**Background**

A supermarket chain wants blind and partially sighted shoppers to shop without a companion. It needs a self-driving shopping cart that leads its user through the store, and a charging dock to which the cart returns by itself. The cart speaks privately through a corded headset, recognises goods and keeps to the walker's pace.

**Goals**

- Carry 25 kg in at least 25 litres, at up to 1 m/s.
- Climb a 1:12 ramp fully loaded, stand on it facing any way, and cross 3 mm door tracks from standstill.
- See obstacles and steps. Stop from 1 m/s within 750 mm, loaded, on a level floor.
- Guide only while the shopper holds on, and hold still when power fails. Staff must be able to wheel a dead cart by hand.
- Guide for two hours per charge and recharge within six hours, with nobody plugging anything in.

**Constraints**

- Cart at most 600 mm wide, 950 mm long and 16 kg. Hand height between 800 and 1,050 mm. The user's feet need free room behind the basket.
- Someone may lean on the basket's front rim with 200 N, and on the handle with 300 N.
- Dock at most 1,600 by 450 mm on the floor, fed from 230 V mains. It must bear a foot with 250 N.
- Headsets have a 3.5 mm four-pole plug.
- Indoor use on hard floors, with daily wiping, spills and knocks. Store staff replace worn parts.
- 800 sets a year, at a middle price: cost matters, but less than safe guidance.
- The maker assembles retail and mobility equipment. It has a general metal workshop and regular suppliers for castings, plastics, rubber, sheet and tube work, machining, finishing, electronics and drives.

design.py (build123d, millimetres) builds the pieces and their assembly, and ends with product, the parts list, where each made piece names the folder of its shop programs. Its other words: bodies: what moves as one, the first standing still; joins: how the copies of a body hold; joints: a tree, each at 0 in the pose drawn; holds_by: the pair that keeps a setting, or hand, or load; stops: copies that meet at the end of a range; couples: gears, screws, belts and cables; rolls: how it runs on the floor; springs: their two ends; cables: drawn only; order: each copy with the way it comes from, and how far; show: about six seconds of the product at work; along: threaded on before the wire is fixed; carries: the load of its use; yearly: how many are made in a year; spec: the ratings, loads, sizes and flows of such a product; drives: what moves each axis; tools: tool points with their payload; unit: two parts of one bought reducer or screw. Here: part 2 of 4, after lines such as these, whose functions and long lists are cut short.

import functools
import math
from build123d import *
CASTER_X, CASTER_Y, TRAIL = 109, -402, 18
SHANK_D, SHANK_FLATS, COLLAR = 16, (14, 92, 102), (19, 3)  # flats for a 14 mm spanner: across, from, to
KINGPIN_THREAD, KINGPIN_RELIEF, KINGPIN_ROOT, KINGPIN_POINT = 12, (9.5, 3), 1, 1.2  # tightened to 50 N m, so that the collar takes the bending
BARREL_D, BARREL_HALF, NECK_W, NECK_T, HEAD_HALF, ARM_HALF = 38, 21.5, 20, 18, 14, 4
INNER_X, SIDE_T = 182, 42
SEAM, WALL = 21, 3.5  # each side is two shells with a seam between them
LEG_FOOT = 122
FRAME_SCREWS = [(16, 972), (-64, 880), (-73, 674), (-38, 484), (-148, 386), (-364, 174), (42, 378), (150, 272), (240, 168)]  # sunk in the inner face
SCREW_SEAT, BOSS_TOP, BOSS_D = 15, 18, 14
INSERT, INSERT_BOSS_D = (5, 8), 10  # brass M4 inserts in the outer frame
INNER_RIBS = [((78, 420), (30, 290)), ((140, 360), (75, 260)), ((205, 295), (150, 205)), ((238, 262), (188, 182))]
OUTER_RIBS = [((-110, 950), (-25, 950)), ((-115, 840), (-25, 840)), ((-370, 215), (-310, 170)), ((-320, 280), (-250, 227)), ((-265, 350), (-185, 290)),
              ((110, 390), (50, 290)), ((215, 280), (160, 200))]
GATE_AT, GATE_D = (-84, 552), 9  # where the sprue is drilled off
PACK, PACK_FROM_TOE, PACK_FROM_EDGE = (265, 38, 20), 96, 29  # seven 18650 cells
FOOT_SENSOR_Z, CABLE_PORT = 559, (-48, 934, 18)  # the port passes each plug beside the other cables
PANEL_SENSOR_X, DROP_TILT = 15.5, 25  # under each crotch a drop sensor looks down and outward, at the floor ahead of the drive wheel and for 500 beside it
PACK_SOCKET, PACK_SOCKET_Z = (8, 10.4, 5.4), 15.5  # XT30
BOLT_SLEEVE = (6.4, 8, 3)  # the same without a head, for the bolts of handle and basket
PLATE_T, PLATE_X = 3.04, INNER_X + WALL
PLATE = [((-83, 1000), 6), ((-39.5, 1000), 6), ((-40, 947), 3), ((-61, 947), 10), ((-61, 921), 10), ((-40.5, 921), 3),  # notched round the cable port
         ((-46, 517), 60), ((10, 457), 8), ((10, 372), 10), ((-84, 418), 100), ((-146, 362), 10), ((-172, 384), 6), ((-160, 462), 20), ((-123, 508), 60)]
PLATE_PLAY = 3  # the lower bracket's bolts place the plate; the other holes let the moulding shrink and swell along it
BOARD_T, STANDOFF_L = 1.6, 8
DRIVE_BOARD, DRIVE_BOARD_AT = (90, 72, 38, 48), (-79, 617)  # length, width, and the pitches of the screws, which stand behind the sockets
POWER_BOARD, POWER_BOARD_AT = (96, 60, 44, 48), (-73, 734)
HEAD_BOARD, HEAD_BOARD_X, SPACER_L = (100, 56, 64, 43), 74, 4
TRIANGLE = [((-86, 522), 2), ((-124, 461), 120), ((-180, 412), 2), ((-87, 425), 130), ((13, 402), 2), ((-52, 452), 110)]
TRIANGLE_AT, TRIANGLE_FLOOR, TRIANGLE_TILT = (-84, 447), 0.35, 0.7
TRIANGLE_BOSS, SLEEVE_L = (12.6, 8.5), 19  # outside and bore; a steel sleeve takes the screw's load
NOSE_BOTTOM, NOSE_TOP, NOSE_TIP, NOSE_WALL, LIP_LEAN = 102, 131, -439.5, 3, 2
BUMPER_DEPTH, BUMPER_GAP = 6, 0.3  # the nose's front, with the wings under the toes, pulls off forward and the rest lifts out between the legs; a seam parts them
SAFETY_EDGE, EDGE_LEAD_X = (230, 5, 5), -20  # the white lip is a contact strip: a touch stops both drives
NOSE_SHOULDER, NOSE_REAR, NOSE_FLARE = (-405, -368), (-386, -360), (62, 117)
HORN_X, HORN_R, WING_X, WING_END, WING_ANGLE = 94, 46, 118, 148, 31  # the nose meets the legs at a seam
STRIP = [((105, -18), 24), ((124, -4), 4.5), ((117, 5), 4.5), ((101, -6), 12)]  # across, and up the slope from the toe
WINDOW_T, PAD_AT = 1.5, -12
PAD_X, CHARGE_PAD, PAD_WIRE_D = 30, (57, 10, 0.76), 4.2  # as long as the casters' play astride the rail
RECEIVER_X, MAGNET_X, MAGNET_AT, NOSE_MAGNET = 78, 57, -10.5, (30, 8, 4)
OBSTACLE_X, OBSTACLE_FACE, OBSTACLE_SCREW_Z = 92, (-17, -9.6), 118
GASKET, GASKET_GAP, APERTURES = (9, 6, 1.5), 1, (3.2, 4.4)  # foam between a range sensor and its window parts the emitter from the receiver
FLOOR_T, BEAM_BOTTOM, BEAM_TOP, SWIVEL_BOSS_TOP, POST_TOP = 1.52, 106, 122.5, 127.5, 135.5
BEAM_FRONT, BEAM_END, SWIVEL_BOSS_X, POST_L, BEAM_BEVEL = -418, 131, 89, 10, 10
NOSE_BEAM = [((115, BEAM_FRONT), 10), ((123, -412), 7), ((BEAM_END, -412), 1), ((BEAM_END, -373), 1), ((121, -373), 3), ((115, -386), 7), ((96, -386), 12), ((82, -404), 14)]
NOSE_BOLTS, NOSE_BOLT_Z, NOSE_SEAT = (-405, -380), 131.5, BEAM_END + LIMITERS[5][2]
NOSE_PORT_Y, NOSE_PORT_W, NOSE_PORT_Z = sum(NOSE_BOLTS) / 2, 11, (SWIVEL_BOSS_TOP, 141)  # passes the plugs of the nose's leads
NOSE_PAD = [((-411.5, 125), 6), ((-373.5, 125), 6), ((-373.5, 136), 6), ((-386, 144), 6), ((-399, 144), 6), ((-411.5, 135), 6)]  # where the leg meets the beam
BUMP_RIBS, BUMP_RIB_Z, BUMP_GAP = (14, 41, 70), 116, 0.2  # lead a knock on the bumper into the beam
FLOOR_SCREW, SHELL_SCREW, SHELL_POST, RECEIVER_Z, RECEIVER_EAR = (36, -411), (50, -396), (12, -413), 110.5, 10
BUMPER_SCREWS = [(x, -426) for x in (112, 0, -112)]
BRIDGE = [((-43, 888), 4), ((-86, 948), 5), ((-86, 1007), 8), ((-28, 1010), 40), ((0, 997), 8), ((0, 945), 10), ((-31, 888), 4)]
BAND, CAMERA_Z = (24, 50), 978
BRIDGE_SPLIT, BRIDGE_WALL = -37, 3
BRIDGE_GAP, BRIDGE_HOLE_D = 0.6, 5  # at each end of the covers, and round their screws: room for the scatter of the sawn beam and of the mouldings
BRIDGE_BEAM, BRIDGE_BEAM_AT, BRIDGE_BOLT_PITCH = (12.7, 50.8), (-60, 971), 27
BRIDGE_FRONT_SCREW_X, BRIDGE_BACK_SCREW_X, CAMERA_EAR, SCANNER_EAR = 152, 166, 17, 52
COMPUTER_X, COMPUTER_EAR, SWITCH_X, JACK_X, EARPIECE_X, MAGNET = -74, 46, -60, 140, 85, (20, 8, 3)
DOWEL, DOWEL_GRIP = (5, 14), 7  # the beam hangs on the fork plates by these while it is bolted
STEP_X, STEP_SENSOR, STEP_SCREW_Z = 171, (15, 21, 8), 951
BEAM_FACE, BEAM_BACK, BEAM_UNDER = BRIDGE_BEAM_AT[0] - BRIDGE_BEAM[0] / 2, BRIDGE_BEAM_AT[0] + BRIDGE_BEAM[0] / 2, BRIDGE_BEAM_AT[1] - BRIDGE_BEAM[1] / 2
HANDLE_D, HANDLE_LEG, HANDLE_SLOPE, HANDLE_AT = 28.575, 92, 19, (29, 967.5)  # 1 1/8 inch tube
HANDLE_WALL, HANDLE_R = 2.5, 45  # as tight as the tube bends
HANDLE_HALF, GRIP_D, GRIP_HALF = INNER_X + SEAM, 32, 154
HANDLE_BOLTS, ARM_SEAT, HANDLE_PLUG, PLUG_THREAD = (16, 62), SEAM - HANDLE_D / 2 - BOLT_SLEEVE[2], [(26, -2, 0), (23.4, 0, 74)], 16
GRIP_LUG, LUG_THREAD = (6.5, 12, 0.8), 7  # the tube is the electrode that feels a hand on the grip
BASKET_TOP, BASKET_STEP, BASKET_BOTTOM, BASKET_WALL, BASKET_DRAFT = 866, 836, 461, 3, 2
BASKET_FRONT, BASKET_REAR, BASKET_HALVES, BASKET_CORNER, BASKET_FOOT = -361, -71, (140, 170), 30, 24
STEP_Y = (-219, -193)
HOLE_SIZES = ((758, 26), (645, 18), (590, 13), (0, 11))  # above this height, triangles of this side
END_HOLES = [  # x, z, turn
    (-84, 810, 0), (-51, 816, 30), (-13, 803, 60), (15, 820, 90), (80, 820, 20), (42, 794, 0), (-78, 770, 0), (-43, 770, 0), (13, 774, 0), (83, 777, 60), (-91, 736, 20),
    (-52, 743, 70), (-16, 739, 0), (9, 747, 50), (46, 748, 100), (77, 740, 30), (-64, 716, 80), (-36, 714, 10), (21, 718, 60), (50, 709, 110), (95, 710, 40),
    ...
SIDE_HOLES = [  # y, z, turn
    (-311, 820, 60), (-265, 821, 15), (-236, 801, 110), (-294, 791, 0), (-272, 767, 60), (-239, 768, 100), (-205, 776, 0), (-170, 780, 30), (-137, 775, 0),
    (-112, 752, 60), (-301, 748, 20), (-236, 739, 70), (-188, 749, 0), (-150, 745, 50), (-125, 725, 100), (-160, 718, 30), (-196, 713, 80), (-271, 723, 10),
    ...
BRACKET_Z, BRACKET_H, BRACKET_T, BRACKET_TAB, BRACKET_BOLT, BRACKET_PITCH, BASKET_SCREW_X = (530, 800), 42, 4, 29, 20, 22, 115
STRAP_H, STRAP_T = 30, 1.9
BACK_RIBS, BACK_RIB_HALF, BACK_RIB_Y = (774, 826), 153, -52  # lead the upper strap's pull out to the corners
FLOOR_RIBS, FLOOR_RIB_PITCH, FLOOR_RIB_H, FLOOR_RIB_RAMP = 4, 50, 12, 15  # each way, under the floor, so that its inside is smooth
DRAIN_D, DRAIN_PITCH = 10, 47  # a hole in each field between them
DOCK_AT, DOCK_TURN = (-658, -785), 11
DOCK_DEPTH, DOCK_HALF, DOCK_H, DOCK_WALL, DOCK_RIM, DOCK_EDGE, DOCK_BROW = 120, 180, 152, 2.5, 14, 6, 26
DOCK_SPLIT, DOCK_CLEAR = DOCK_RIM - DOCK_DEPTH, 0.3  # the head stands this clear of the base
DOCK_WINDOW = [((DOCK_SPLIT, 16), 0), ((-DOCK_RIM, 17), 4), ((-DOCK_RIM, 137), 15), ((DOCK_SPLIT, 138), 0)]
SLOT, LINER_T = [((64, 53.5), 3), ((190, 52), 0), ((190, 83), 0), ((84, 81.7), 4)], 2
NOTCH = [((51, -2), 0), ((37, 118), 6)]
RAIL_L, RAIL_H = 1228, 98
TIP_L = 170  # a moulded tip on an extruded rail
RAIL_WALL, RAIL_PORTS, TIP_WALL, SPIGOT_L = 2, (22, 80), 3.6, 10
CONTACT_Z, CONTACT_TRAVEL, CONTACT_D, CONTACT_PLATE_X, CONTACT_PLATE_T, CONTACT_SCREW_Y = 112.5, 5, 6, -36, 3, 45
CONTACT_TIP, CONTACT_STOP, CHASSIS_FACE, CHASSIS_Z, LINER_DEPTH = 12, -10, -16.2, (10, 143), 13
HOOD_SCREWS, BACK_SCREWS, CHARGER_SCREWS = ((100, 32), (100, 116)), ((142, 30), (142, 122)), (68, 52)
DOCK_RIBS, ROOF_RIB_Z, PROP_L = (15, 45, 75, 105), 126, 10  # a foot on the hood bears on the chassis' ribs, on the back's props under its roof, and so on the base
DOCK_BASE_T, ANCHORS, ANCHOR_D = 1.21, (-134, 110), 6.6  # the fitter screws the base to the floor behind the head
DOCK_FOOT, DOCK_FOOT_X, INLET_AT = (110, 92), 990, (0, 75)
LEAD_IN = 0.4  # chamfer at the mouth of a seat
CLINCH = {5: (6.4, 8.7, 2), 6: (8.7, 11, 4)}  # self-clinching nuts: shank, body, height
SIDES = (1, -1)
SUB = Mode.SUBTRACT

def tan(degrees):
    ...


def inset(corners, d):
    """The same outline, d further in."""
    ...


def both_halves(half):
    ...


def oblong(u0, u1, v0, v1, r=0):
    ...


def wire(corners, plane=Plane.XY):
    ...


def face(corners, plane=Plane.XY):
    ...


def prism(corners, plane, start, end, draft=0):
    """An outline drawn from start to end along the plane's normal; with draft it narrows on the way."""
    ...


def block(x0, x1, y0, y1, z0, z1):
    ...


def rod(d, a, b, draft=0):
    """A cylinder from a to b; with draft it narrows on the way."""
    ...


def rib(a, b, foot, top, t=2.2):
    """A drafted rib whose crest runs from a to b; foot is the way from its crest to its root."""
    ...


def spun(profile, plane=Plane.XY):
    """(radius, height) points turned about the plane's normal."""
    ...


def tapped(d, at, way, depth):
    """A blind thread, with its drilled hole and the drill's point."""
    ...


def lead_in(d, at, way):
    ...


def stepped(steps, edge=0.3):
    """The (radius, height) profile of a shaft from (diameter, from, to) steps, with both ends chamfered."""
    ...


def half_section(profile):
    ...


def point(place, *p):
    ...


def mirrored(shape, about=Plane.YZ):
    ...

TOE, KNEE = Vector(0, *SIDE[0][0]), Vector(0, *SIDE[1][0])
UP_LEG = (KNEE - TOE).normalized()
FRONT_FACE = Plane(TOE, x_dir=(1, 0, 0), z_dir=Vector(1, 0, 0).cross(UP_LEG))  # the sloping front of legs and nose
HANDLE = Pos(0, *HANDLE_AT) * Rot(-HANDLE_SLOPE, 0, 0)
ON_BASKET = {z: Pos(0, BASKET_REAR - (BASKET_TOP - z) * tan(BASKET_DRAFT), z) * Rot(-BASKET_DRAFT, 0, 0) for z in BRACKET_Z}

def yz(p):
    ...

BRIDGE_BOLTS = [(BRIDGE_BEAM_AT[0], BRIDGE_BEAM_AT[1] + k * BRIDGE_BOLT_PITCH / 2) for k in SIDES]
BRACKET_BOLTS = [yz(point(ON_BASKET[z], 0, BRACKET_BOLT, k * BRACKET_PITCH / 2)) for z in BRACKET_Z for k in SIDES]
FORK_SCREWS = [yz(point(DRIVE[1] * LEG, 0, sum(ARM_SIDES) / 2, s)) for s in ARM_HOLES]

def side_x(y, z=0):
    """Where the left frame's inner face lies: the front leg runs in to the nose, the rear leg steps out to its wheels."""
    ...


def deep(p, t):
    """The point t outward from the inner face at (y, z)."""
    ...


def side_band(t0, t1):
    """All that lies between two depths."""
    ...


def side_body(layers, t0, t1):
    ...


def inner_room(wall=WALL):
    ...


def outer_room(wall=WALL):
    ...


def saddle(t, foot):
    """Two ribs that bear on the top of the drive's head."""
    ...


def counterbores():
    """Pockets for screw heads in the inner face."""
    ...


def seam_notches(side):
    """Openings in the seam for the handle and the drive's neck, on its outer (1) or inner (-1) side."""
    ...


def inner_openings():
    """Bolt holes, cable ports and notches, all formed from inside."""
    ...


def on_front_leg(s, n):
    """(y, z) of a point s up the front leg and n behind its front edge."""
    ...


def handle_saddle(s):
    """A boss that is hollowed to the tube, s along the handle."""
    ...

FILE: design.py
@functools.cache
def make_inner_frame_left():
    tube = [[yz(point(HANDLE, 0, s, n)) for n in (-30, 30)] for s in (4, sum(HANDLE_BOLTS) / 2)]
    stops = [[on_front_leg(s, n) for n in (0, PACK_FROM_EDGE + 6)] for s in (PACK_FROM_TOE - 4, PACK_FROM_TOE + PACK[0] + 4)]
    cradle = [[on_front_leg(s, n) for n in (PACK_FROM_EDGE + PACK[1] / 2 + 0.5, 110)] for s in (190, 270, 335)]
    with BuildPart() as room:
        add(inner_room())
        add([rib(deep(a, 15), deep(b, 15), (-14, 0, 0), 1.9) for a, b in INNER_RIBS + tube + stops + cradle] + saddle(SEAM - 1, -19), mode=SUB)
        add([rod(BOSS_D - 0.6, deep(p, BOSS_TOP), deep(p, 0), -1) for p in FRAME_SCREWS], mode=SUB)
        add([rod(12.2, deep(p, SEAM - ARM_HALF), deep(p, 0), -1) for p in FORK_SCREWS], mode=SUB)
        add(rod(13, (NOSE_SEAT, NOSE_BOLTS[0], NOSE_BOLT_Z), (BEAM_END, NOSE_BOLTS[0], NOSE_BOLT_Z), -1), mode=SUB)
        add([handle_saddle(s) for s in HANDLE_BOLTS], mode=SUB)
    with BuildPart() as frame:
        add(side_body([(0, 4.5, -1), (0, 0.5, 3), (0, 0, SEAM - 0.1), (0, 2, SEAM - 0.1), (0, 2.1, SEAM + 4)], 0, SEAM + 2))  # with the lip that locates the outer half
        add(room.part, mode=SUB)
        add(prism(NOSE_PAD, Plane.YZ, BEAM_END, BEAM_END + 16, -1) & side_band(-20, WALL - 1))
        add(inner_openings() + counterbores(), mode=SUB)
        add(rod(GATE_D, deep(GATE_AT, -1), deep(GATE_AT, WALL + 1)), mode=SUB)
    return frame.part


def triangle_layer(size, d, x, tilt=0):
    (y0, z0), corners = TRIANGLE_AT, inset(TRIANGLE, d)
    plane = Plane(Pos(x, y0, z0) * Rot(0, 0, -tilt) * Plane.YZ.location)
    return wire([(((y - y0) * size, (z - z0) * size), r * size) for (y, z), r in corners], plane)


TRIANGLE_X, NUT_TOP = INNER_X + SIDE_T - 1.2, PLATE_X + PLATE_T + CLINCH[6][2]
TRIANGLE_DEPTH = TRIANGLE_X - NUT_TOP - SLEEVE_L


def triangle_window(d=0):
    return Solid.make_loft([triangle_layer(1, d - 0.1, TRIANGLE_X + 4), triangle_layer(1, d + 0.45, TRIANGLE_X - 8)], ruled=True)


def insert_hole(p):
    """The insert's seat, and room for the screw's tip beneath it."""
    floor = BOSS_TOP + INSERT[1] + 0.5
    return rod(INSERT[0], deep(p, BOSS_TOP - 1), deep(p, floor)).fuse(rod(4.4, deep(p, floor), deep(p, SIDE_T + 1), 1))


@functools.cache
def make_outer_frame_left():
    with BuildPart() as bosses:
        add([rod(INSERT_BOSS_D, deep(p, BOSS_TOP), deep(p, SIDE_T), -1) for p in FRAME_SCREWS] + [rod(GATE_D + 3, deep(GATE_AT, SIDE_T - WALL - 1.5), deep(GATE_AT, SIDE_T), -10)])
        add(spun([(0, -1), (GATE_D / 2, -1), (GATE_D / 2, 0), (0, GATE_D / 2 / tan(59))], Plane(deep(GATE_AT, SIDE_T - WALL - 1.4), z_dir=(1, 0, 0))), mode=SUB)
        add([insert_hole(p) for p in FRAME_SCREWS], mode=SUB)
    with BuildPart() as room:
        add(outer_room())
        add([rib(deep(a, 31), deep(b, 31), (10, 0, 0), 1.8, 2) for a, b in OUTER_RIBS] + saddle(SEAM + 3, 17), mode=SUB)
        add(bosses.part, mode=SUB)
    with BuildPart() as frame:
        add(side_body([(0, -0.05, SEAM - 2), (0, 0.06, SEAM + 2), (1.1, 0, SIDE_T + 1.9)], SEAM, SIDE_T))
        add(room.part, mode=SUB)
        for p in FRAME_SCREWS:  # the bosses reach over the seam
            add(rod(INSERT_BOSS_D, deep(p, BOSS_TOP), deep(p, SEAM + 3), -1).cut(insert_hole(p)))
        add(seam_notches(1) + [triangle_window()], mode=SUB)
    return frame.part


def make_inner_frame_right():
    return mirrored(make_inner_frame_left())


def make_outer_frame_right():
    return mirrored(make_outer_frame_left())


def triangle_dish(sunk, d):
    return Solid.make_loft([triangle_layer(1, d, TRIANGLE_X + 6), triangle_layer(1, d, TRIANGLE_X - sunk + 0.2, TRIANGLE_TILT), triangle_layer(TRIANGLE_FLOOR, d, TRIANGLE_X - TRIANGLE_DEPTH - sunk)], ruled=True)


@functools.cache
def make_triangle_left():
    floor = TRIANGLE_X - TRIANGLE_DEPTH
    with BuildPart() as dish:
        add(Solid.make_loft([triangle_layer(1, 0.15, TRIANGLE_X, TRIANGLE_TILT), triangle_layer(1, 0.3, TRIANGLE_X - 2.8, TRIANGLE_TILT), triangle_layer(TRIANGLE_FLOOR, 0.3, floor - 2.5)], ruled=True))
        add(triangle_dish(0, 0.8), mode=SUB)
        add(rod(TRIANGLE_BOSS[0], (floor - 1, *TRIANGLE_AT), (NUT_TOP, *TRIANGLE_AT), 1))
        add(rod(TRIANGLE_BOSS[1], (floor + 1, *TRIANGLE_AT), (NUT_TOP - 1, *TRIANGLE_AT), 0.6), mode=SUB)
    return dish.part


def make_triangle_right():
    return mirrored(make_triangle_left())


def board_holes(size):
    return [(i * size[2] / 2, j * size[3] / 2) for i in SIDES for j in SIDES]


def board_posts(size, at):
    return [(at[0] + v, at[1] + u) for u, v in board_holes(size)]


PLATE_HOLES = [*((p, 6.6) for p in BRIDGE_BOLTS), *((p, 5.5) for p in BRACKET_BOLTS), (BRIDGE_BEAM_AT, DOWEL[0] + 0.3), (TRIANGLE_AT, CLINCH[6][0]),
               *((p, BOSS_D + PLATE_PLAY) for p in FRAME_SCREWS[1:5]), *((p, 4.2) for p in board_posts(DRIVE_BOARD, DRIVE_BOARD_AT) + board_posts(POWER_BOARD, POWER_BOARD_AT))]


@functools.cache
def make_fork_plate():
    with BuildPart() as plate:
        with BuildSketch():
            add(face(PLATE))
            for p, d in PLATE_HOLES:
                with Locations(p):
                    Circle(d / 2, mode=SUB)
        extrude(amount=PLATE_T)
    return plate.part


def make_cable_bush():
    """Snaps through the frame's wall."""
    r, grip = CABLE_PORT[2] / 2 - 0.1, WALL + 0.1
    with BuildPart() as bush:
        add(spun([(r - 0.9, -grip - 2), (r - 0.1, -grip - 2), (r + 0.6, -grip), (r, -grip), (r, 0), (r + 1.8, 0), (r + 1.8, 1), (r - 0.9, 1)]))
    return bush.part


def make_board(size):
    with BuildPart() as board:
        with BuildSketch():
            RectangleRounded(*size[:2], 2)
            with Locations(*board_holes(size)):
                Circle(1.6, mode=SUB)
        extrude(amount=BOARD_T)
    return board.part


def make_drive_board():
    return make_board(DRIVE_BOARD)


def make_power_board():
    return make_board(POWER_BOARD)


def make_head_board():
    return make_board(HEAD_BOARD)


def make_battery():
    with BuildPart() as pack:
        Box(*PACK, align=(Align.CENTER, Align.CENTER, Align.MIN))
        fillet(pack.edges().filter_by(Axis.X), 7)
        with Locations((PACK[0] / 2, 0, PACK_SOCKET_Z)):
            Box(*PACK_SOCKET, align=(Align.MAX, Align.CENTER, Align.CENTER), mode=SUB)
    return pack.part


def panel_sensor(play, tilt):
    """Clips into a notch in a frame's wall; it looks along +y, tilted toward +x."""
    look = Vector(tan(tilt), 1, 0)
    with BuildPart() as sensor:
        add([block(-5.4, 5.4, -12, -WALL - 0.5, -7, 7), block(-5.4, 5.4, -WALL - 0.5, play, -5, 5), block(-5.4, 5.4, play, 1.2, -7, 7)])
        add(rod(6, look * (0.9 - 3 * tan(tilt)), look * 4), mode=SUB)
    return sensor.part


def make_foot_sensor():
    return panel_sensor(0.1, 0)


def make_drop_sensor():
    return panel_sensor(0.3, DROP_TILT)


# ---------------------------------------------------------------- nose

def front_y(z):
    return TOE.Y + (z - TOE.Z) * UP_LEG.Y / UP_LEG.Z


LIP_Z = TOE.Z + (NOSE_TIP - TOE.Y) * UP_LEG.Z / UP_LEG.Y


def lip_y(z):
    return NOSE_TIP - (LIP_Z - z) * tan(LIP_LEAN)


def nose_section(x, d):
    """The nose across x, d inside its skin: a bar whose top sweeps up into each leg."""
    share = min(max((x - NOSE_FLARE[0]) / (NOSE_FLARE[1] - NOSE_FLARE[0]), 0), 1)
    shoulder, rear = (a + (b - a) * share ** 2 * (3 - 2 * share) for a, b in (NOSE_SHOULDER, NOSE_REAR))
    r, out = HORN_R + d, max(x - HORN_X, 0)
    arc = min(out, r * math.sin(math.radians(60)))
    top = NOSE_TOP + r - math.sqrt(r * r - arc * arc) + (out - arc) * tan(60)
    return inset([((lip_y(90), 90), 0), ((NOSE_TIP, LIP_Z), 2), ((front_y(top), top), 4), ((shoulder, top), 8), ((rear, top - rear + shoulder), 6), ((rear + 1.2, 90), 0)], d)


def nose_body(d):
    end = WING_END + (4 if d else 0)
    horn = Solid.make_loft([wire(nose_section(x, d), Plane.YZ.offset(x)) for x in (NOSE_FLARE[0] + (end - NOSE_FLARE[0]) * i / 13 for i in range(14))])
    return prism(nose_section(0, d), Plane.YZ, -NOSE_FLARE[0], NOSE_FLARE[0]).fuse(horn, horn.mirror(Plane.YZ))


def beside_legs(z0, z1, gap=0.2):
    """Both rooms outboard of the front legs' inner faces, between two heights."""
    y0, y1 = -460, -330
    low, high = (side_x(y0) - gap - (z - LEG_FOOT) * tan(0.7) for z in (z0, z1))
    left = Solid.extrude(Face(Wire.make_polygon([(low, y0, z0), (low + 60, y0, z0), (low + 60, y0, z1), (high, y0, z1)])), (side_x(y1) - side_x(y0), y1 - y0, 0))
    return [left, left.mirror(Plane.YZ)]


def under_nose(lift=0):
    half = [((170, 60), 0), ((170, NOSE_BOTTOM + lift + (170 - WING_X) * tan(WING_ANGLE)), 0), ((WING_X, NOSE_BOTTOM + lift), 12)]
    return prism(both_halves(half), Plane.XZ, 300, 500)


def strip_recess():
    """The window's bed; its upper wall stands upright, so that the mould draws."""
    floor, rise = inset(both_halves(STRIP), -0.1), (0, 1.8, 3.6, 3.6)
    mouth = [((u, v + up), r) for ((u, v), r), up in zip(inset(floor, -0.5), rise + rise[::-1])]
    return Solid.make_loft([wire(floor, FRONT_FACE.offset(-WINDOW_T)), wire(mouth, FRONT_FACE.offset(1))], ruled=True)


def nose_eyes():
    """Openings behind the window for the obstacle sensors, the beacon's receivers and the wires of the charge pads."""
    low, high = (FRONT_FACE.from_local_coords((0, s, -WINDOW_T)).Y for s in (STRIP[0][0][1] + 0.6, STRIP[3][0][1] - 0.6))
    return [prism(oblong(x - 5, x + 5, low, high, 1), Plane.XY, 118, NOSE_BOTTOM - 1, 1) for k in SIDES for x in (k * OBSTACLE_X, k * RECEIVER_X, k * PAD_X)]


def nose_room(wall=NOSE_WALL):
    return nose_body(wall).cut(*beside_legs(LEG_FOOT - 0.3 - wall, 200))


def screw_bosses(spots):
    """They hang from the nose's skin down to its floor."""
    with BuildPart() as bosses:
        add([rod(6.2, (*p, BEAM_BOTTOM), (*p, NOSE_TOP), -1) for p in spots])
        add([rod(2.45, (*p, BEAM_BOTTOM), (*p, BEAM_BOTTOM + 13), 0.5) for p in spots], mode=SUB)
    return bosses.part


def before_seam(gap=0):
    """All that lies ahead of the beam, or less than the bumper's depth behind the nose's slope."""
    n = BUMPER_DEPTH + gap
    corner = (BEAM_FRONT - TOE.Y - n * UP_LEG.Z) / UP_LEG.Y
    return prism([(p, 0) for p in ((-500, 60), (BEAM_FRONT, 60), on_front_leg(corner, n), on_front_leg(120, n), (-500, 220))], Plane.YZ, -200, 200)


def behind_bumper():
    return block(-170, 170, -455, -335, 95, 195).cut(before_seam(), *beside_legs(90, 200, 0.1))


@functools.cache
def make_nose_bumper():
    with BuildPart() as room:
        add(nose_room())
        add(screw_bosses(BUMPER_SCREWS), mode=SUB)
        add([rib((k * x, NOSE_TIP, BUMP_RIB_Z), (k * x, BEAM_FRONT - BUMP_GAP - 0.1, BUMP_RIB_Z), (0, 0.15, NOSE_TOP - BUMP_RIB_Z), 1.5, 1.9) for k in SIDES for x in BUMP_RIBS], mode=SUB)
    with BuildPart() as bumper:
        add(nose_body(0))
        add(room.part, mode=SUB)
        add(beside_legs(LEG_FOOT - 0.3, 200) + [under_nose()], mode=SUB)
        add(behind_bumper(), mode=SUB)
        add(strip_recess(), mode=SUB)
        add(nose_eyes(), mode=SUB)
        add(prism(oblong(EDGE_LEAD_X - 1.5, EDGE_LEAD_X + 1.5, NOSE_TIP - 2, NOSE_TIP + NOSE_WALL + 1), Plane.XY, NOSE_BOTTOM - 1, NOSE_BOTTOM + 2.5, 1), mode=SUB)  # passes the safety edge's lead
    return bumper.part


@functools.cache
def make_nose_shell():
    with BuildPart() as room:
        add(nose_body(NOSE_WALL))
        add(screw_bosses([(k * SHELL_SCREW[0], SHELL_SCREW[1]) for k in SIDES]), mode=SUB)
        add([rod(3, (k * SHELL_POST[0], SHELL_POST[1], BEAM_TOP + BUMP_GAP), (k * SHELL_POST[0], SHELL_POST[1], NOSE_TOP), -1) for k in SIDES], mode=SUB)  # lead a foot's weight into the beam
    with BuildPart() as shell:
        add(nose_body(0))
        add(room.part, mode=SUB)
        add(beside_legs(90, 200, 0.5) + [under_nose()], mode=SUB)
        add(before_seam(BUMPER_GAP), mode=SUB)
    return shell.part


def make_safety_edge():
    long, high, thick = SAFETY_EDGE
    with BuildPart() as edge:
        extrude(face([((0, 0), 0), ((0, high), 0), ((-thick, high), 2.4), ((-thick, 0), 2.4)], Plane.YZ), long / 2, both=True)
    return edge.part


@functools.cache
def make_nose_window():
    with BuildPart() as window:
        with BuildSketch():
            add(face(both_halves(STRIP)))
            with Locations(*((k * PAD_X, PAD_AT) for k in SIDES)):
                Circle(PAD_WIRE_D / 2, mode=SUB)
        extrude(amount=WINDOW_T)
    return window.part


@functools.cache
def make_charge_pad():
    with BuildPart() as pad:
        with BuildSketch():
            RectangleRounded(*CHARGE_PAD[:2], 2)
        extrude(amount=CHARGE_PAD[2])
    return pad.part


RECEIVERS = [Pos(k * RECEIVER_X, BEAM_FRONT, RECEIVER_Z) * Rot(0, 180 * (k > 0), 0) for k in SIDES]  # their ears point inward
SENSOR_SCREWS = [*(Vector(k * OBSTACLE_X, BEAM_FRONT, OBSTACLE_SCREW_Z) for k in SIDES), *(point(place, RECEIVER_EAR, 0, 0) for place in RECEIVERS)]
FLOOR_THREAD, SENSOR_THREAD = 8, 7


@functools.cache
def make_nose_beam():
    with BuildPart() as beam:
        add(prism(both_halves(NOSE_BEAM), Plane.XY, BEAM_BOTTOM, POST_TOP))
        add([block(-SWIVEL_BOSS_X, SWIVEL_BOSS_X, -450, -350, BEAM_TOP, POST_TOP), block(POST_L - BEAM_END, BEAM_END - POST_L, -450, -350, SWIVEL_BOSS_TOP, POST_TOP),
             block(-150, 150, NOSE_PORT_Y - NOSE_PORT_W / 2, NOSE_PORT_Y + NOSE_PORT_W / 2, SWIVEL_BOSS_TOP, POST_TOP)], mode=SUB)
        for k in SIDES:
            add(prism([((k * (BEAM_END - BEAM_BEVEL), BEAM_BOTTOM), 0), ((k * BEAM_END, BEAM_BOTTOM), 0), ((k * BEAM_END, BEAM_BOTTOM + BEAM_BEVEL), 0)], Plane.XZ, 350, 450), mode=SUB)
            add([rod(KINGPIN_THREAD, (k * CASTER_X, CASTER_Y, BEAM_BOTTOM), (k * CASTER_X, CASTER_Y, SWIVEL_BOSS_TOP)), lead_in(KINGPIN_THREAD, (k * CASTER_X, CASTER_Y, BEAM_BOTTOM), (0, 0, 1))], mode=SUB)
            add([rod(5, (k * BEAM_END, y, NOSE_BOLT_Z), (k * (BEAM_END - POST_L), y, NOSE_BOLT_Z)) for y in NOSE_BOLTS], mode=SUB)
            add(tapped(4, (k * FLOOR_SCREW[0], FLOOR_SCREW[1], BEAM_BOTTOM), (0, 0, 1), FLOOR_THREAD), mode=SUB)
        add([tapped(3, p, (0, 1, 0), SENSOR_THREAD) for p in SENSOR_SCREWS], mode=SUB)
    return beam.part


FLOOR_BEND, FLOOR_WING, FLOOR_R = BEAM_END - BEAM_BEVEL + 0.3, 16.5, 1.6
FLOOR_PLAN = [((FLOOR_BEND - 2, -436), 0), ((FLOOR_BEND + 2, -435), 0), ((FLOOR_BEND + 22, -425), 0), ((FLOOR_BEND + 22, -365), 0), ((116, -365), 6), ((77, -390), 12)]
FLOOR_HOLES = [*(((k * x, y), d) for k in SIDES for (x, y), d in (((CASTER_X, CASTER_Y), COLLAR[0] + 1), (FLOOR_SCREW, 4.5), (SHELL_SCREW, 3.4))), *((p, 3.8) for p in BUMPER_SCREWS),
               ((EDGE_LEAD_X, FLOOR_PLAN[0][0][1]), 12)]


@functools.cache
def make_nose_floor():
    along, down = Vector(1, 0).rotate(Axis.Z, WING_ANGLE), Vector(0, -FLOOR_T).rotate(Axis.Z, WING_ANGLE)
    tip = Vector(FLOOR_BEND, BEAM_BOTTOM) + along * FLOOR_WING
    half = [((FLOOR_BEND + FLOOR_T * tan(WING_ANGLE / 2), BEAM_BOTTOM - FLOOR_T), FLOOR_R + FLOOR_T), (tuple(tip + down)[:2], 0), (tuple(tip)[:2], 0), ((FLOOR_BEND, BEAM_BOTTOM), FLOOR_R)]
    with BuildPart() as floor:
        add(prism(both_halves(half), Plane.XZ, 350, 450))
        add(prism(both_halves(FLOOR_PLAN), Plane.XY, 100, 130), mode=Mode.INTERSECT)
        add([rod(d, (*p, 100), (*p, 110)) for p, d in FLOOR_HOLES], mode=SUB)
    return floor.part


def apertures(plane, d, depth):
    """For the emitter and the receiver of a range sensor whose face lies in that plane."""
    return [rod(d, *(plane.from_local_coords((k * APERTURES[1] / 2, 0, z)) for z in (-depth, 2))) for k in SIDES]


SENSOR_DEPTH = WINDOW_T + GASKET_GAP
OBSTACLE_EYE = Plane(FRONT_FACE.location * Pos(0, sum(OBSTACLE_FACE) / 2, -SENSOR_DEPTH))


def make_obstacle_sensor():
    low, high = (on_front_leg(s, SENSOR_DEPTH) for s in OBSTACLE_FACE)
    outline = [low, high, (BEAM_FRONT - 2, high[1]), (BEAM_FRONT - 2, OBSTACLE_SCREW_Z + 3.5), (BEAM_FRONT, OBSTACLE_SCREW_Z + 3.5), (BEAM_FRONT, low[1])]
    with BuildPart() as sensor:
        add(prism([(p, 0) for p in outline], Plane.YZ, -GASKET[0] / 2, GASKET[0] / 2))
        add([*apertures(OBSTACLE_EYE, 2, 0.3), rod(3.3, (0, BEAM_FRONT + 1, OBSTACLE_SCREW_Z), (0, BEAM_FRONT - 3, OBSTACLE_SCREW_Z))], mode=SUB)
    return sensor.part


def make_sensor_gasket():
    with BuildPart() as gasket:
        Box(*GASKET, align=(Align.CENTER, Align.CENTER, Align.MIN))
        add(apertures(Plane.XY, APERTURES[0], 1), mode=SUB)
    return gasket.part


def make_beacon_receiver():
    with BuildPart() as receiver:
        add([block(-6, 6, -8, 0, -4, 4), block(6, RECEIVER_EAR + 3.5, -2, 0, -4, 4)])
        add([rod(3.3, (RECEIVER_EAR, 1, 0), (RECEIVER_EAR, -3, 0)), rod(6, (0, -7.5, 0), (0, -9, 0))], mode=SUB)
    return receiver.part


def make_magnet(size):
    with BuildPart() as magnet:
        Box(*size, align=(Align.CENTER, Align.CENTER, Align.MIN))
    return magnet.part


# ---------------------------------------------------------------- bridge and handle

CHIN, BROW = Vector(0, *BRIDGE[0][0]), Vector(0, *BRIDGE[1][0])
UNDERSIDE = Plane(BROW, x_dir=(-1, 0, 0), z_dir=Vector(-1, 0, 0).cross(CHIN - BROW))  # y runs down the slope, z looks into the basket
BAND_OUTLINE = oblong(BRIDGE_GAP + 0.7 - INNER_X, INNER_X - BRIDGE_GAP - 0.7, *BAND, 1)
STEP_EYE = Plane(UNDERSIDE.location * Pos(0, sum(BAND) / 2, -SENSOR_DEPTH))
BEAM_Z = BRIDGE_BEAM_AT[1]
PANEL = {"stop": (0, 16), "power": (SWITCH_X, 12), "jack": (JACK_X, 8)}  # x and thread of what stands in the bridge's back


def bridge_body(d, toward, ends, past=0):
    """The bridge d inside its skin, on the front (-1) or rear (1) side of its seam; ends is how far it stops short of the frames."""
    reach = prism(oblong(ends - INNER_X, INNER_X - ends, 850, 1050), Plane.XZ, -BRIDGE_SPLIT + toward * past, -BRIDGE_SPLIT - toward * 60, 0.6)
    return prism(inset(BRIDGE, d), Plane.YZ, -200, 200) & reach


def band_recess():
    top, bottom = BAND[0] - 0.1, BAND[1] + 0.1
    corners = [(yz(UNDERSIDE.from_local_coords((0, s, n))), 0) for s, n in ((top, -WINDOW_T), (bottom, -WINDOW_T), (bottom, 1), (top - 2.2, 1))]
    return prism(corners, Plane.YZ, -200, 200)


def on_band(s, n):
    """(y, z) of a point s down the underside and n behind it."""
    return yz(UNDERSIDE.from_local_coords((0, s, -n)))


def bridge_eyes():
    """Openings for the scanner, both step sensors and the camera."""
    high, low = (on_band(s, WINDOW_T)[1] for s in (BAND[0] + 2, BAND[1] - 2))
    eyes = [prism(oblong(x - half, x + half, low, high, 2), Plane.XZ, 80, 45, 1) for x, half in ((0, 42), (STEP_X, 6), (-STEP_X, 6))]
    return eyes + [rod(8.4, (0, BROW.Y - 1, CAMERA_Z), (0, BROW.Y + 5, CAMERA_Z), 1)]


@functools.cache
def make_bridge_front():
    with BuildPart() as bosses:
        add([rod(8.6, (k * BRIDGE_FRONT_SCREW_X, BEAM_FACE, BEAM_Z), (k * BRIDGE_FRONT_SCREW_X, BROW.Y, BEAM_Z), -1) for k in SIDES])
        add([rod(3.6, (k * BRIDGE_FRONT_SCREW_X, BEAM_FACE, BEAM_Z), (k * BRIDGE_FRONT_SCREW_X, BROW.Y, BEAM_Z), 0.5) for k in SIDES], mode=SUB)
        add([rib((x, BEAM_FACE, 915), (x, BEAM_FACE, 1015), (0, -20, 0), 1.4, 1.8) for x in (-120, -66, 66, 120)])
    with BuildPart() as room:
        add(bridge_body(BRIDGE_WALL, -1, -5, 1))
        add(bosses.part, mode=SUB)
    with BuildPart() as front:
        add(bridge_body(0, -1, BRIDGE_GAP))
        add(room.part, mode=SUB)
        add(band_recess(), mode=SUB)
        add(bridge_eyes(), mode=SUB)
    return front.part


def bridge_back_openings():
    """Holes for the buttons and the jack, wells for the two screws, the earpiece's magnet, and vents under the computer."""
    cuts = [rod(d + 0.4, (x, 1, BEAM_Z), (x, -4, BEAM_Z), 1) for x, d in PANEL.values()]
    for k in SIDES:
        x = k * BRIDGE_BACK_SCREW_X
        cuts += [rod(9.2, (x, BEAM_BACK + 3, BEAM_Z), (x, 1, BEAM_Z), -1), rod(BRIDGE_HOLE_D, (x, BEAM_BACK - 1, BEAM_Z), (x, BEAM_BACK + 4, BEAM_Z), -1)]
    pocket = oblong(EARPIECE_X - MAGNET[0] / 2 - 0.15, EARPIECE_X + MAGNET[0] / 2 + 0.15, BEAM_Z - MAGNET[1] / 2 - 0.15, BEAM_Z + MAGNET[1] / 2 + 0.15)
    return cuts + [prism(pocket, Plane.XZ, -1, MAGNET[2], 1)] + [prism(oblong(x - 1.5, x + 1.5, 912, 934, 1.2), Plane.XZ, 3, 26, 0.7) for x in range(COMPUTER_X - 36, COMPUTER_X + 37, 8)]

@functools.cache
def make_bridge_back():
    with BuildPart() as back:
        add(bridge_body(0, 1, BRIDGE_GAP))
        add(bridge_body(BRIDGE_WALL, 1, BRIDGE_WALL + BRIDGE_GAP, 1), mode=SUB)
        add([rod(13.2, (k * BRIDGE_BACK_SCREW_X, BEAM_BACK, BEAM_Z), (k * BRIDGE_BACK_SCREW_X, -1, BEAM_Z), -1) for k in SIDES])
        add(prism(oblong(EARPIECE_X - 12.5, EARPIECE_X + 12.5, BEAM_Z - 6.5, BEAM_Z + 6.5, 2), Plane.XZ, 1, MAGNET[2] + 2, 1))
        add(bridge_back_openings(), mode=SUB)
    return back.part


@functools.cache
def make_bridge_window():
    with BuildPart() as window:
        extrude(face(BAND_OUTLINE), WINDOW_T)
    return window.part


CAMERA_SCREWS = [(k * CAMERA_EAR, BEAM_FACE, CAMERA_Z) for k in SIDES]
STEP_SCREWS = [(k * STEP_X, BEAM_FACE, STEP_SCREW_Z) for k in SIDES]
SCANNER_SCREWS = [(k * SCANNER_EAR, BRIDGE_BEAM_AT[0], BEAM_UNDER) for k in SIDES]
COMPUTER_SCREWS = [(COMPUTER_X + k * COMPUTER_EAR, BEAM_BACK, BEAM_Z + k * 16) for k in SIDES]
HEAD_POSTS = [(HEAD_BOARD_X + u, BEAM_BACK, BEAM_Z + v) for u, v in board_holes(HEAD_BOARD)]
BEAM_THREADS = [  # size, mouth, way, depth
    *((6, (k * INNER_X, *p), (-k, 0, 0), 16) for k in SIDES for p in BRIDGE_BOLTS), *((4, (k * BRIDGE_BACK_SCREW_X, BEAM_BACK, BEAM_Z), (0, -1, 0), 8) for k in SIDES),
    *((3, p, (0, 1, 0), 7.5) for p in CAMERA_SCREWS + STEP_SCREWS), *((3, p, (0, 0, 1), 7.5) for p in SCANNER_SCREWS), *((3, p, (0, -1, 0), 7.5) for p in COMPUTER_SCREWS + HEAD_POSTS)]


@functools.cache
def make_bridge_beam():
    with BuildPart() as beam:
        with Locations((0, *BRIDGE_BEAM_AT)):
            Box(2 * INNER_X, *BRIDGE_BEAM)
        add([tapped(*hole) for hole in BEAM_THREADS], mode=SUB)
        add([rod(BRIDGE_HOLE_D, (k * BRIDGE_FRONT_SCREW_X, BEAM_FACE, BEAM_Z), (k * BRIDGE_FRONT_SCREW_X, BEAM_BACK, BEAM_Z)) for k in SIDES], mode=SUB)
        r, depth = DOWEL[0] / 2, DOWEL_GRIP + 1
        add([spun([(0, 0), (r + LEAD_IN, 0), (r, LEAD_IN), (r, depth), (0, depth + r / tan(59))], Plane((k * INNER_X, *BRIDGE_BEAM_AT), z_dir=(-k, 0, 0))) for k in SIDES], mode=SUB)
    return beam.part


def make_step_sensor():
    """In a holder that hooks under the beam; its snout reaches through the cover to the window."""
    (wide, long, thick), top, n = STEP_SENSOR, BAND[0] + 2.5, BRIDGE_WALL + 0.4
    outline = [on_band(top, n), on_band(top + long, n), on_band(top + long, n + thick), on_band(top + 3, n + thick), (BEAM_FACE + 4, BEAM_UNDER), (BEAM_FACE, BEAM_UNDER),
               (BEAM_FACE, STEP_SCREW_Z + 4), (BEAM_FACE - 2, STEP_SCREW_Z + 4), (BEAM_FACE - 2, BEAM_UNDER - 10)]
    with BuildPart() as sensor:
        add(prism([(p, 0) for p in outline], Plane.YZ, -wide / 2, wide / 2))
        add(prism(oblong(-GASKET[0] / 2, GASKET[0] / 2, -GASKET[1] / 2, GASKET[1] / 2), STEP_EYE, SENSOR_DEPTH - n, 0))
        add(apertures(STEP_EYE, 2, 0.3), mode=SUB)
        add(rod(3.3, (0, BEAM_FACE + 1, STEP_SCREW_Z), (0, BEAM_FACE - 3, STEP_SCREW_Z)), mode=SUB)
    return sensor.part


def make_camera():
    with BuildPart() as camera:
        add([block(-CAMERA_EAR - 4, CAMERA_EAR + 4, -2, 0, -6, 6), block(-12, 12, -8, 0, -12, 12), rod(13, (0, -8, 0), (0, -16, 0)), rod(8, (0, -16, 0), (0, BROW.Y - BEAM_FACE, 0))])
        add([rod(3.3, (k * CAMERA_EAR, 1, 0), (k * CAMERA_EAR, -3, 0)) for k in SIDES], mode=SUB)
    return camera.part


def make_scanner():
    (y0, z0), (y1, z1) = (on_band(s, BRIDGE_WALL + 2) for s in (BAND[0] + 2, BAND[1] - 2))
    with BuildPart() as scanner:
        add(prism([((y0, BEAM_UNDER), 0), ((y0, z0), 1), ((y1, z1), 1), ((y1 + 8, z1 + 6), 2), ((y1 + 8, BEAM_UNDER - 9), 2), ((BEAM_BACK, BEAM_UNDER), 0)], Plane.YZ, -45, 45))
        add(block(-SCANNER_EAR - 4, SCANNER_EAR + 4, BEAM_FACE + 2, BEAM_BACK - 2, BEAM_UNDER - 2, BEAM_UNDER))
        add([rod(3.3, p, Vector(p) - Vector(0, 0, 3)) for p in SCANNER_SCREWS], mode=SUB)
        add([rod(10, *(UNDERSIDE.from_local_coords((x, sum(BAND) / 2, -BRIDGE_WALL - n)) for n in (1, 3))) for x in (-30, 0, 30)], mode=SUB)
    return scanner.part


def make_computer():
    with BuildPart() as computer:
        add([block(-COMPUTER_EAR - 4, COMPUTER_EAR + 4, 0, 2, -25, 25), block(-41, 41, 2, 6, -24, 24), block(-42, 42, 6, 7.6, -25, 25)])  # heat spreader, chips, board
        add([block(-41, -22, 7.6, 21, -25, -9), block(-41, -24, 7.6, 22, -6, 8), block(-41, -24, 7.6, 22, 11, 25), block(-14, 37, 7.6, 16, 20, 25), block(20, 40, 7.6, 11, -25, -20)])  # sockets
        add([rod(3.3, (k * COMPUTER_EAR, -1, k * 16), (k * COMPUTER_EAR, 3, k * 16)) for k in SIDES], mode=SUB)
    return computer.part


def panel_part(thread, depth, head, height):
    with BuildPart() as part:
        revolve(half_section([(0, -depth), (thread / 2 - 1, -depth), (thread / 2 - 1, -14), (thread / 2, -14), (thread / 2, 0), (thread / 2 + 1.5, 0), (thread / 2 + 1.5, 1.5),
                              (thread / 2 - 2, 1.5), (thread / 2 - 2, height / 2), (head / 2, height / 2), (head / 2, height, height / 2 - 0.5), (0, height)]), Axis.Z)
    return part.part


def make_stop_button():
    return panel_part(PANEL["stop"][1], 28, 28, 14)


def make_power_button():
    return panel_part(PANEL["power"][1], 18, 10, 4)


def make_earpiece_jack():
    d = PANEL["jack"][1]
    with BuildPart() as jack:
        revolve(half_section([(0, -18), (d / 2, -18), (d / 2, 0), (d / 2 + 1.2, 0), (d / 2 + 1.2, 1.5), (1.75, 1.5), (1.75, -14), (0, -14)]), Axis.Z)  # 3.5 mm, four poles
    return jack.part


EARPIECE_SIZE, EARPIECE_BACK = (58, 32), 0.8


def make_earpiece_back():
    with BuildPart() as back:
        with BuildSketch():
            SlotOverall(*EARPIECE_SIZE)
        extrude(amount=EARPIECE_BACK)
    return back.part


def make_earpiece():
    with BuildPart() as earpiece:
        with BuildSketch(Plane.XY.offset(EARPIECE_BACK)):
            SlotOverall(*EARPIECE_SIZE)
        extrude(amount=12)
        fillet(earpiece.edges().group_by(Axis.Z)[-1], 5)
        hook = Edge.make_three_point_arc((-20, 10, 5), (-40, 2, 5), (-20, -12, 5))
        add(Solid.sweep(Face(Wire.make_circle(2.5, Plane(hook @ 0, z_dir=hook % 0))), hook))
    return earpiece.part


def make_spacer():
    with BuildPart() as spacer:
        add(spun([(1.6, 0), (3, 0), (3, SPACER_L), (1.6, SPACER_L)]))
    return spacer.part


def handle_bar(bore):
    with BuildPart() as bar:
        with BuildLine():
            FilletPolyline((HANDLE_HALF, 0), (HANDLE_HALF, HANDLE_LEG + HANDLE_R), (-HANDLE_HALF, HANDLE_LEG + HANDLE_R), (-HANDLE_HALF, 0), radius=HANDLE_R)
        with BuildSketch(Plane((HANDLE_HALF, 0, 0), z_dir=(0, 1, 0))):
            Circle(HANDLE_D / 2)
            if bore:
                Circle(bore / 2, mode=SUB)
        sweep()
    return bar.part


@functools.cache
def make_handle():
    with BuildPart() as handle:
        add(handle_bar(HANDLE_D - 2 * HANDLE_WALL))
        add([rod(6.6, (k * HANDLE_HALF, s, 0), (k * INNER_X, s, 0)) for k in SIDES for s in HANDLE_BOLTS], mode=SUB)
    return handle.part


@functools.cache
def make_handle_plug():
    """Closes the tube's end and takes the threads of its two bolts, and of the lug's screw."""
    with BuildPart() as plug:
        revolve(half_section(stepped(HANDLE_PLUG, 0.5)), Axis.Z)
        add([tapped(6, (HANDLE_PLUG[1][0] / 2, 0, s), (-1, 0, 0), PLUG_THREAD) for s in HANDLE_BOLTS], mode=SUB)
        add(tapped(3, (0, 0, HANDLE_PLUG[0][1]), (0, 0, 1), LUG_THREAD), mode=SUB)
    return plug.part


def make_grip_lug():
    eye, long, thick = GRIP_LUG
    with BuildPart() as lug:
        with BuildSketch():
            Circle(eye / 2)
            Rectangle(long, 3, align=(Align.MIN, Align.CENTER))
            Circle(1.6, mode=SUB)
        extrude(amount=thick)
    return lug.part


@functools.cache
def make_grip():
    with BuildPart() as grip:
        revolve(face([((-GRIP_HALF, HANDLE_D / 2), 0), ((GRIP_HALF, HANDLE_D / 2), 0), ((GRIP_HALF - 0.2, GRIP_D / 2), 1), ((0.2 - GRIP_HALF, GRIP_D / 2), 1)]), Axis.X)
    return grip.part


# ---------------------------------------------------------------- basket

BASKET_TOE = (BASKET_HALVES[1] - BASKET_HALVES[0]) / (BASKET_REAR - BASKET_FRONT)
BASKET_PLAN, BASKET_MIDDLE = both_halves([((BASKET_HALVES[0], BASKET_FRONT), 0), ((BASKET_HALVES[1], BASKET_REAR), 0)]), (BASKET_FRONT + BASKET_REAR) / 2
BASKET_SCREWS = [ON_BASKET[z] * Pos(k * BASKET_SCREW_X, 0, 0) for z in BRACKET_Z for k in SIDES]


def basket_body(d):
    """The basket as a full block, d inside its skin."""
    rim = Plane.XY.offset(BASKET_TOP)
    with BuildPart() as body:
        add(prism(inset(BASKET_PLAN, d), Plane.XY, BASKET_BOTTOM + d, BASKET_TOP + 5 + d))
        draft(body.faces().group_by(Axis.Z)[1], rim, -BASKET_DRAFT)
        fillet(body.edges().group_by(Axis.Z)[1], BASKET_CORNER - d)
        fillet(body.edges().group_by(Axis.Z)[0], BASKET_FOOT - d)
    return body.part.solid()


def above_rim(r=4):
    return prism([((-500, BASKET_TOP), 0), ((STEP_Y[0], BASKET_TOP), r), ((STEP_Y[1], BASKET_STEP), r), ((100, BASKET_STEP), 0), ((100, 1000), 0), ((-500, 1000), 0)], Plane.YZ, -300, 300)


@functools.cache
def triangle_pin(side):
    with BuildPart() as pin:
        with BuildSketch(Plane.XY.offset(-3)):
            fillet(RegularPolygon(side / math.sqrt(3) + 1, 3, rotation=90).vertices(), 1.2)
        extrude(amount=BASKET_WALL + 6, taper=2)
    return pin.part.solid()


def basket_holes():
    """The triangles of each wall, by the way that the wall faces."""
    def triangle(at, way, turn):
        return triangle_pin(next(side for z, side in HOLE_SIZES if at[2] > z)).moved(Plane(at, x_dir=Vector(way).cross(Vector(0, 0, 1)), z_dir=-Vector(way)).location * Rot(0, 0, turn))

    def lean(z):
        return (BASKET_TOP - z) * tan(BASKET_DRAFT)

    holes = {"-Y": [triangle((x, BASKET_FRONT + lean(z), z), (0, -1, 0), turn) for x, z, turn in END_HOLES],
             "+Y": [triangle((-x, BASKET_REAR - lean(z), z), (0, 1, 0), turn) for x, z, turn in END_HOLES if z < BACK_RIBS[0] - 22]}
    holes["+Y"] += [rod(BOLT_SLEEVE[1] + 0.45, point(place, 0, 2, 0), point(place, 0, 2, 0) - Vector(0, 8, 0), 1) for place in BASKET_SCREWS]
    for k, way in zip(SIDES, ("+X", "-X")):
        holes[way] = [triangle((k * (BASKET_HALVES[0] + (y - BASKET_FRONT) * BASKET_TOE - lean(z)), y, z), (k, 0, 0), k * turn) for y, z, turn in SIDE_HOLES]
    return holes


def back_rib(z):
    root = BASKET_REAR - BASKET_CORNER
    plan = both_halves([((BACK_RIB_HALF + 1, root), 0), ((BACK_RIB_HALF - 2, BACK_RIB_Y), 12)])
    return rib((-INNER_X, BACK_RIB_Y + 1, z), (INNER_X, BACK_RIB_Y + 1, z), (0, root - BACK_RIB_Y - 2, 0), 1.6, 2.8) & prism(plan, Plane.XY, z - 3, z + 3)


def floor_ribs():
    """A grid whose ends ramp up into the rounding of the floor."""
    crest, root = BASKET_BOTTOM - FLOOR_RIB_H, BASKET_BOTTOM + 2.5
    lines, foot = [(i - (FLOOR_RIBS - 1) / 2) * FLOOR_RIB_PITCH for i in range(FLOOR_RIBS)], (0, 0, root - crest)
    plan = inset(BASKET_PLAN, (BASKET_TOP - BASKET_BOTTOM) * tan(BASKET_DRAFT) + BASKET_FOOT * 0.6)
    with BuildPart() as ribs:
        add([rib((x, BASKET_FRONT, crest), (x, BASKET_REAR, crest), foot, 1.6, 2) for x in lines])
        add([rib((-INNER_X, BASKET_MIDDLE + y, crest), (INNER_X, BASKET_MIDDLE + y, crest), foot, 1.6, 2) for y in lines])
        add(prism(plan, Plane.XY, root, crest - 1, 90 - FLOOR_RIB_RAMP), mode=Mode.INTERSECT)
    return ribs.part


def drains():
    """The middle one is drilled, and has no draft."""
    fields = range(-FLOOR_RIBS // 2, FLOOR_RIBS // 2 + 1)
    spots = [((i * DRAIN_PITCH, BASKET_MIDDLE + j * DRAIN_PITCH), 1 if i or j else 0) for i in fields for j in fields]
    return [rod(DRAIN_D, (*p, BASKET_BOTTOM - 1), (*p, BASKET_BOTTOM + BASKET_WALL + 2), taper) for p, taper in spots]


@functools.cache
def make_basket():
    with BuildPart() as basket:
        add(basket_body(0))
        add([back_rib(z) for z in BACK_RIBS] + [floor_ribs()])
        add(basket_body(BASKET_WALL), mode=SUB)
        add([above_rim(), *drains()], mode=SUB)
        add([hole for wall in basket_holes().values() for hole in wall], mode=SUB)
    return basket.part


@functools.cache
def make_basket_strap():
    """Spreads the screws' pull over the basket's wall."""
    with BuildPart() as strap:
        with BuildSketch():
            RectangleRounded(2 * BASKET_SCREW_X + 16, STRAP_H, 5)
            with GridLocations(2 * BASKET_SCREW_X, 0, 2, 1):
                Circle(3.3, mode=SUB)
        extrude(amount=STRAP_T)
    return strap.part


BRACKET_R = 4


@functools.cache
def make_basket_bracket():
    inner = INNER_X - BRACKET_T
    half = [((INNER_X, 0), BRACKET_R + BRACKET_T), ((INNER_X, BRACKET_TAB), 0), ((inner, BRACKET_TAB), 0), ((inner, BRACKET_T), BRACKET_R)]
    with BuildPart() as bracket:
        extrude(face(both_halves(half)), BRACKET_H / 2, both=True)
        add([rod(CLINCH[5][0], (-INNER_X, BRACKET_BOLT, k * BRACKET_PITCH / 2), (INNER_X, BRACKET_BOLT, k * BRACKET_PITCH / 2)) for k in SIDES], mode=SUB)
        add([rod(CLINCH[6][0], (k * BASKET_SCREW_X, 0, 0), (k * BASKET_SCREW_X, BRACKET_T, 0)) for k in SIDES], mode=SUB)
    return bracket.part


# ---------------------------------------------------------------- dock

DOCK = Pos(*DOCK_AT, DOCK_BASE_T) * Rot(0, 0, DOCK_TURN)
DOCK_DRAFT, CHASSIS_HALF, LINER_TOP = 1, DOCK_HALF - LINER_DEPTH - 1.6, DOCK_HALF - 1.5
CHASSIS_BACK = CHASSIS_FACE - DOCK_WALL
TIP_AT = RAIL_L - TIP_L


def pairs(spots):
    return [(k * y, z) for y, z in spots for k in SIDES]


def dock_body(d, toward):
    """The dock's head d inside its skin, on the front (1) or rear (-1) side of its seam."""
    past, end = DOCK_SPLIT - 10 * toward, 0 if toward > 0 else -DOCK_DEPTH
    rise, lean = 10 * tan(DOCK_DRAFT), abs(end - DOCK_SPLIT) * tan(DOCK_DRAFT)
    section = [((past, DOCK_CLEAR - rise), 0), ((end, DOCK_CLEAR + lean), DOCK_EDGE + 2), ((end, DOCK_H - lean), DOCK_BROW if toward > 0 else DOCK_EDGE + 2), ((past, DOCK_H + rise), 0)]
    with BuildPart() as body:
        add(prism(inset(section, d), Plane.XZ, -200, 200))
        add(prism(oblong(d - DOCK_HALF - rise, DOCK_HALF + rise - d, -50, 200), Plane.YZ, past, end + toward, DOCK_DRAFT), mode=Mode.INTERSECT)
        ends = body.faces().sort_by(Axis.Y)
        fillet([e for f in (ends[0], ends[-1]) for e in f.edges() if abs(e.center().X - past) > d + 1], DOCK_EDGE - d)
    return body.part.solid()


def behind_seam(x=DOCK_SPLIT):
    return block(-300, x, -300, 300, -100, 300)


def hood_windows():
    window = [((x - 2 * (x == DOCK_SPLIT), z), r) for (x, z), r in DOCK_WINDOW]
    return [prism(window, Plane.XZ, k * (DOCK_HALF - 8), k * (DOCK_HALF + 3)) for k in SIDES]


def hood_slots():
    slot = prism(SLOT, Plane.YZ, 1, -DOCK_RIM - 1, 0.7)
    return [slot, slot.mirror(Plane.XZ), prism(both_halves(NOTCH), Plane.YZ, 1, CHASSIS_FACE - 0.2, 0.7)]


@functools.cache
def make_dock_hood():
    with BuildPart() as hood:
        add(dock_body(0, 1))
        add([dock_body(DOCK_WALL, 1), behind_seam()], mode=SUB)
        add([rod(8.6, (CHASSIS_FACE, *p), (-1, *p), -1) for p in pairs(HOOD_SCREWS)])
        add([rod(3.6, (CHASSIS_FACE, *p), (-DOCK_WALL, *p), 0.5) for p in pairs(HOOD_SCREWS)], mode=SUB)
        add(hood_windows(), mode=SUB)
        add(hood_slots(), mode=SUB)
    return hood.part


INLET = (20, 12)  # IEC 60320 C8, snap-in


def back_openings():
    y, z = INLET_AT
    cuts = [rod(4.7, (-DOCK_DEPTH - 1, *p), (4 - DOCK_DEPTH, *p), 1) for p in pairs(BACK_SCREWS)]
    cuts.append(prism(oblong(y - INLET[0] / 2 - 0.1, y + INLET[0] / 2 + 0.1, z - INLET[1] / 2 - 0.1, z + INLET[1] / 2 + 0.1), Plane.YZ, -DOCK_DEPTH - 1, 4 - DOCK_DEPTH, 0.6))
    return cuts + [prism(oblong(k * y - 1.5, k * y + 1.5, 62, 108, 1.2), Plane.YZ, -DOCK_DEPTH - 1, 4 - DOCK_DEPTH, 1) for k in SIDES for y in range(50, 111, 10)]


RIB_YS = [k * y for y in DOCK_RIBS for k in SIDES]


def props():
    """Upright ribs that fill the back's height, and reach in between the floor and the roof of the chassis."""
    low, high, tip = CHASSIS_Z[0] + DOCK_WALL + 0.2, CHASSIS_Z[1] - DOCK_WALL - 0.2, DOCK_SPLIT + PROP_L
    rise = PROP_L * tan(DOCK_DRAFT)
    side = [((1 - DOCK_DEPTH, 0), 0), ((DOCK_SPLIT, 0), 0), ((DOCK_SPLIT, low), 0), ((tip, low + rise), 2), ((tip, high - rise), 2), ((DOCK_SPLIT, high), 0), ((DOCK_SPLIT, DOCK_H), 0), ((1 - DOCK_DEPTH, DOCK_H), 0)]
    return [rib((tip, y, 0), (tip, y, DOCK_H), (-DOCK_DEPTH - tip, 0, 0), 1.8, 2.3) & prism(side, Plane.XZ, -DOCK_HALF, DOCK_HALF) for y in RIB_YS]


@functools.cache
def make_dock_back():
    with BuildPart() as room:
        add(dock_body(DOCK_WALL, -1))
        add(block(DOCK_SPLIT, 0, -300, 300, -100, 300))
        add(props(), mode=SUB)
    with BuildPart() as back:
        add(dock_body(0, -1))
        add(room.part, mode=SUB)
        add(back_openings(), mode=SUB)
    return back.part


def liner_body(d):
    """End window and front slot as one cup, d inside the liner's skin."""
    top, foot = LINER_TOP + 2 * bool(d), LINER_TOP - LINER_DEPTH - bool(d)
    window = prism(inset(DOCK_WINDOW, 0.05 + d), Plane.XZ, -top, -foot, 1)
    slot = prism(inset(SLOT, 0.25 + d), Plane.YZ, -DOCK_RIM - 6, 4)
    wide = 3 * bool(d)
    return window.fuse(slot & prism(oblong(CHASSIS_FACE + 0.3 - wide, wide, 0, 150), Plane.XZ, -top, -50, 0.55))


@functools.cache
def make_dock_liner_left():
    with BuildPart() as liner:
        add(liner_body(0))
        add(liner_body(LINER_T), mode=SUB)
    return liner.part


def make_dock_liner_right():
    return mirrored(make_dock_liner_left(), Plane.XZ)


def chassis_body(d):
    return prism(inset(oblong(-CHASSIS_HALF, CHASSIS_HALF, *CHASSIS_Z, 5), d), Plane.YZ, DOCK_SPLIT + 0.2 - bool(d), CHASSIS_FACE - d, DOCK_DRAFT)


CONTACTS = [(k * PAD_X, CONTACT_Z) for k in SIDES]
PLATE_SCREWS = [(k * CONTACT_SCREW_Y, CONTACT_Z) for k in SIDES]
CHARGER_SEAT, BACK_SEAT = CHASSIS_BACK - 13, DOCK_WALL - DOCK_DEPTH


def chassis_front_holes():
    """What the cavity forms: screw holes, the beacon's hole, the contacts' guides and the wells of the rear bosses."""
    holes = [rod(4.7, (CHASSIS_FACE + 1, *p), (CHASSIS_BACK - 1, *p), 1) for p in pairs(HOOD_SCREWS) + [(0, z) for z in RAIL_PORTS]]
    holes += [rod(8.3, (CHASSIS_FACE + 1, 0, CONTACT_Z), (CHASSIS_BACK - 1, 0, CONTACT_Z), 1)] + [rod(CONTACT_D + 0.4, (0, *p), (CONTACT_STOP - 0.5, *p), 0.55) for p in CONTACTS]
    return holes + [rod(9.6, (CHASSIS_FACE + 1, *p), (BACK_SEAT + 15, *p), 0.8) for p in pairs(BACK_SCREWS)]


def contact_bores():
    return [rod(9.4, (CONTACT_STOP, *p), (CONTACT_PLATE_X - 1, *p), -0.55) for p in CONTACTS]
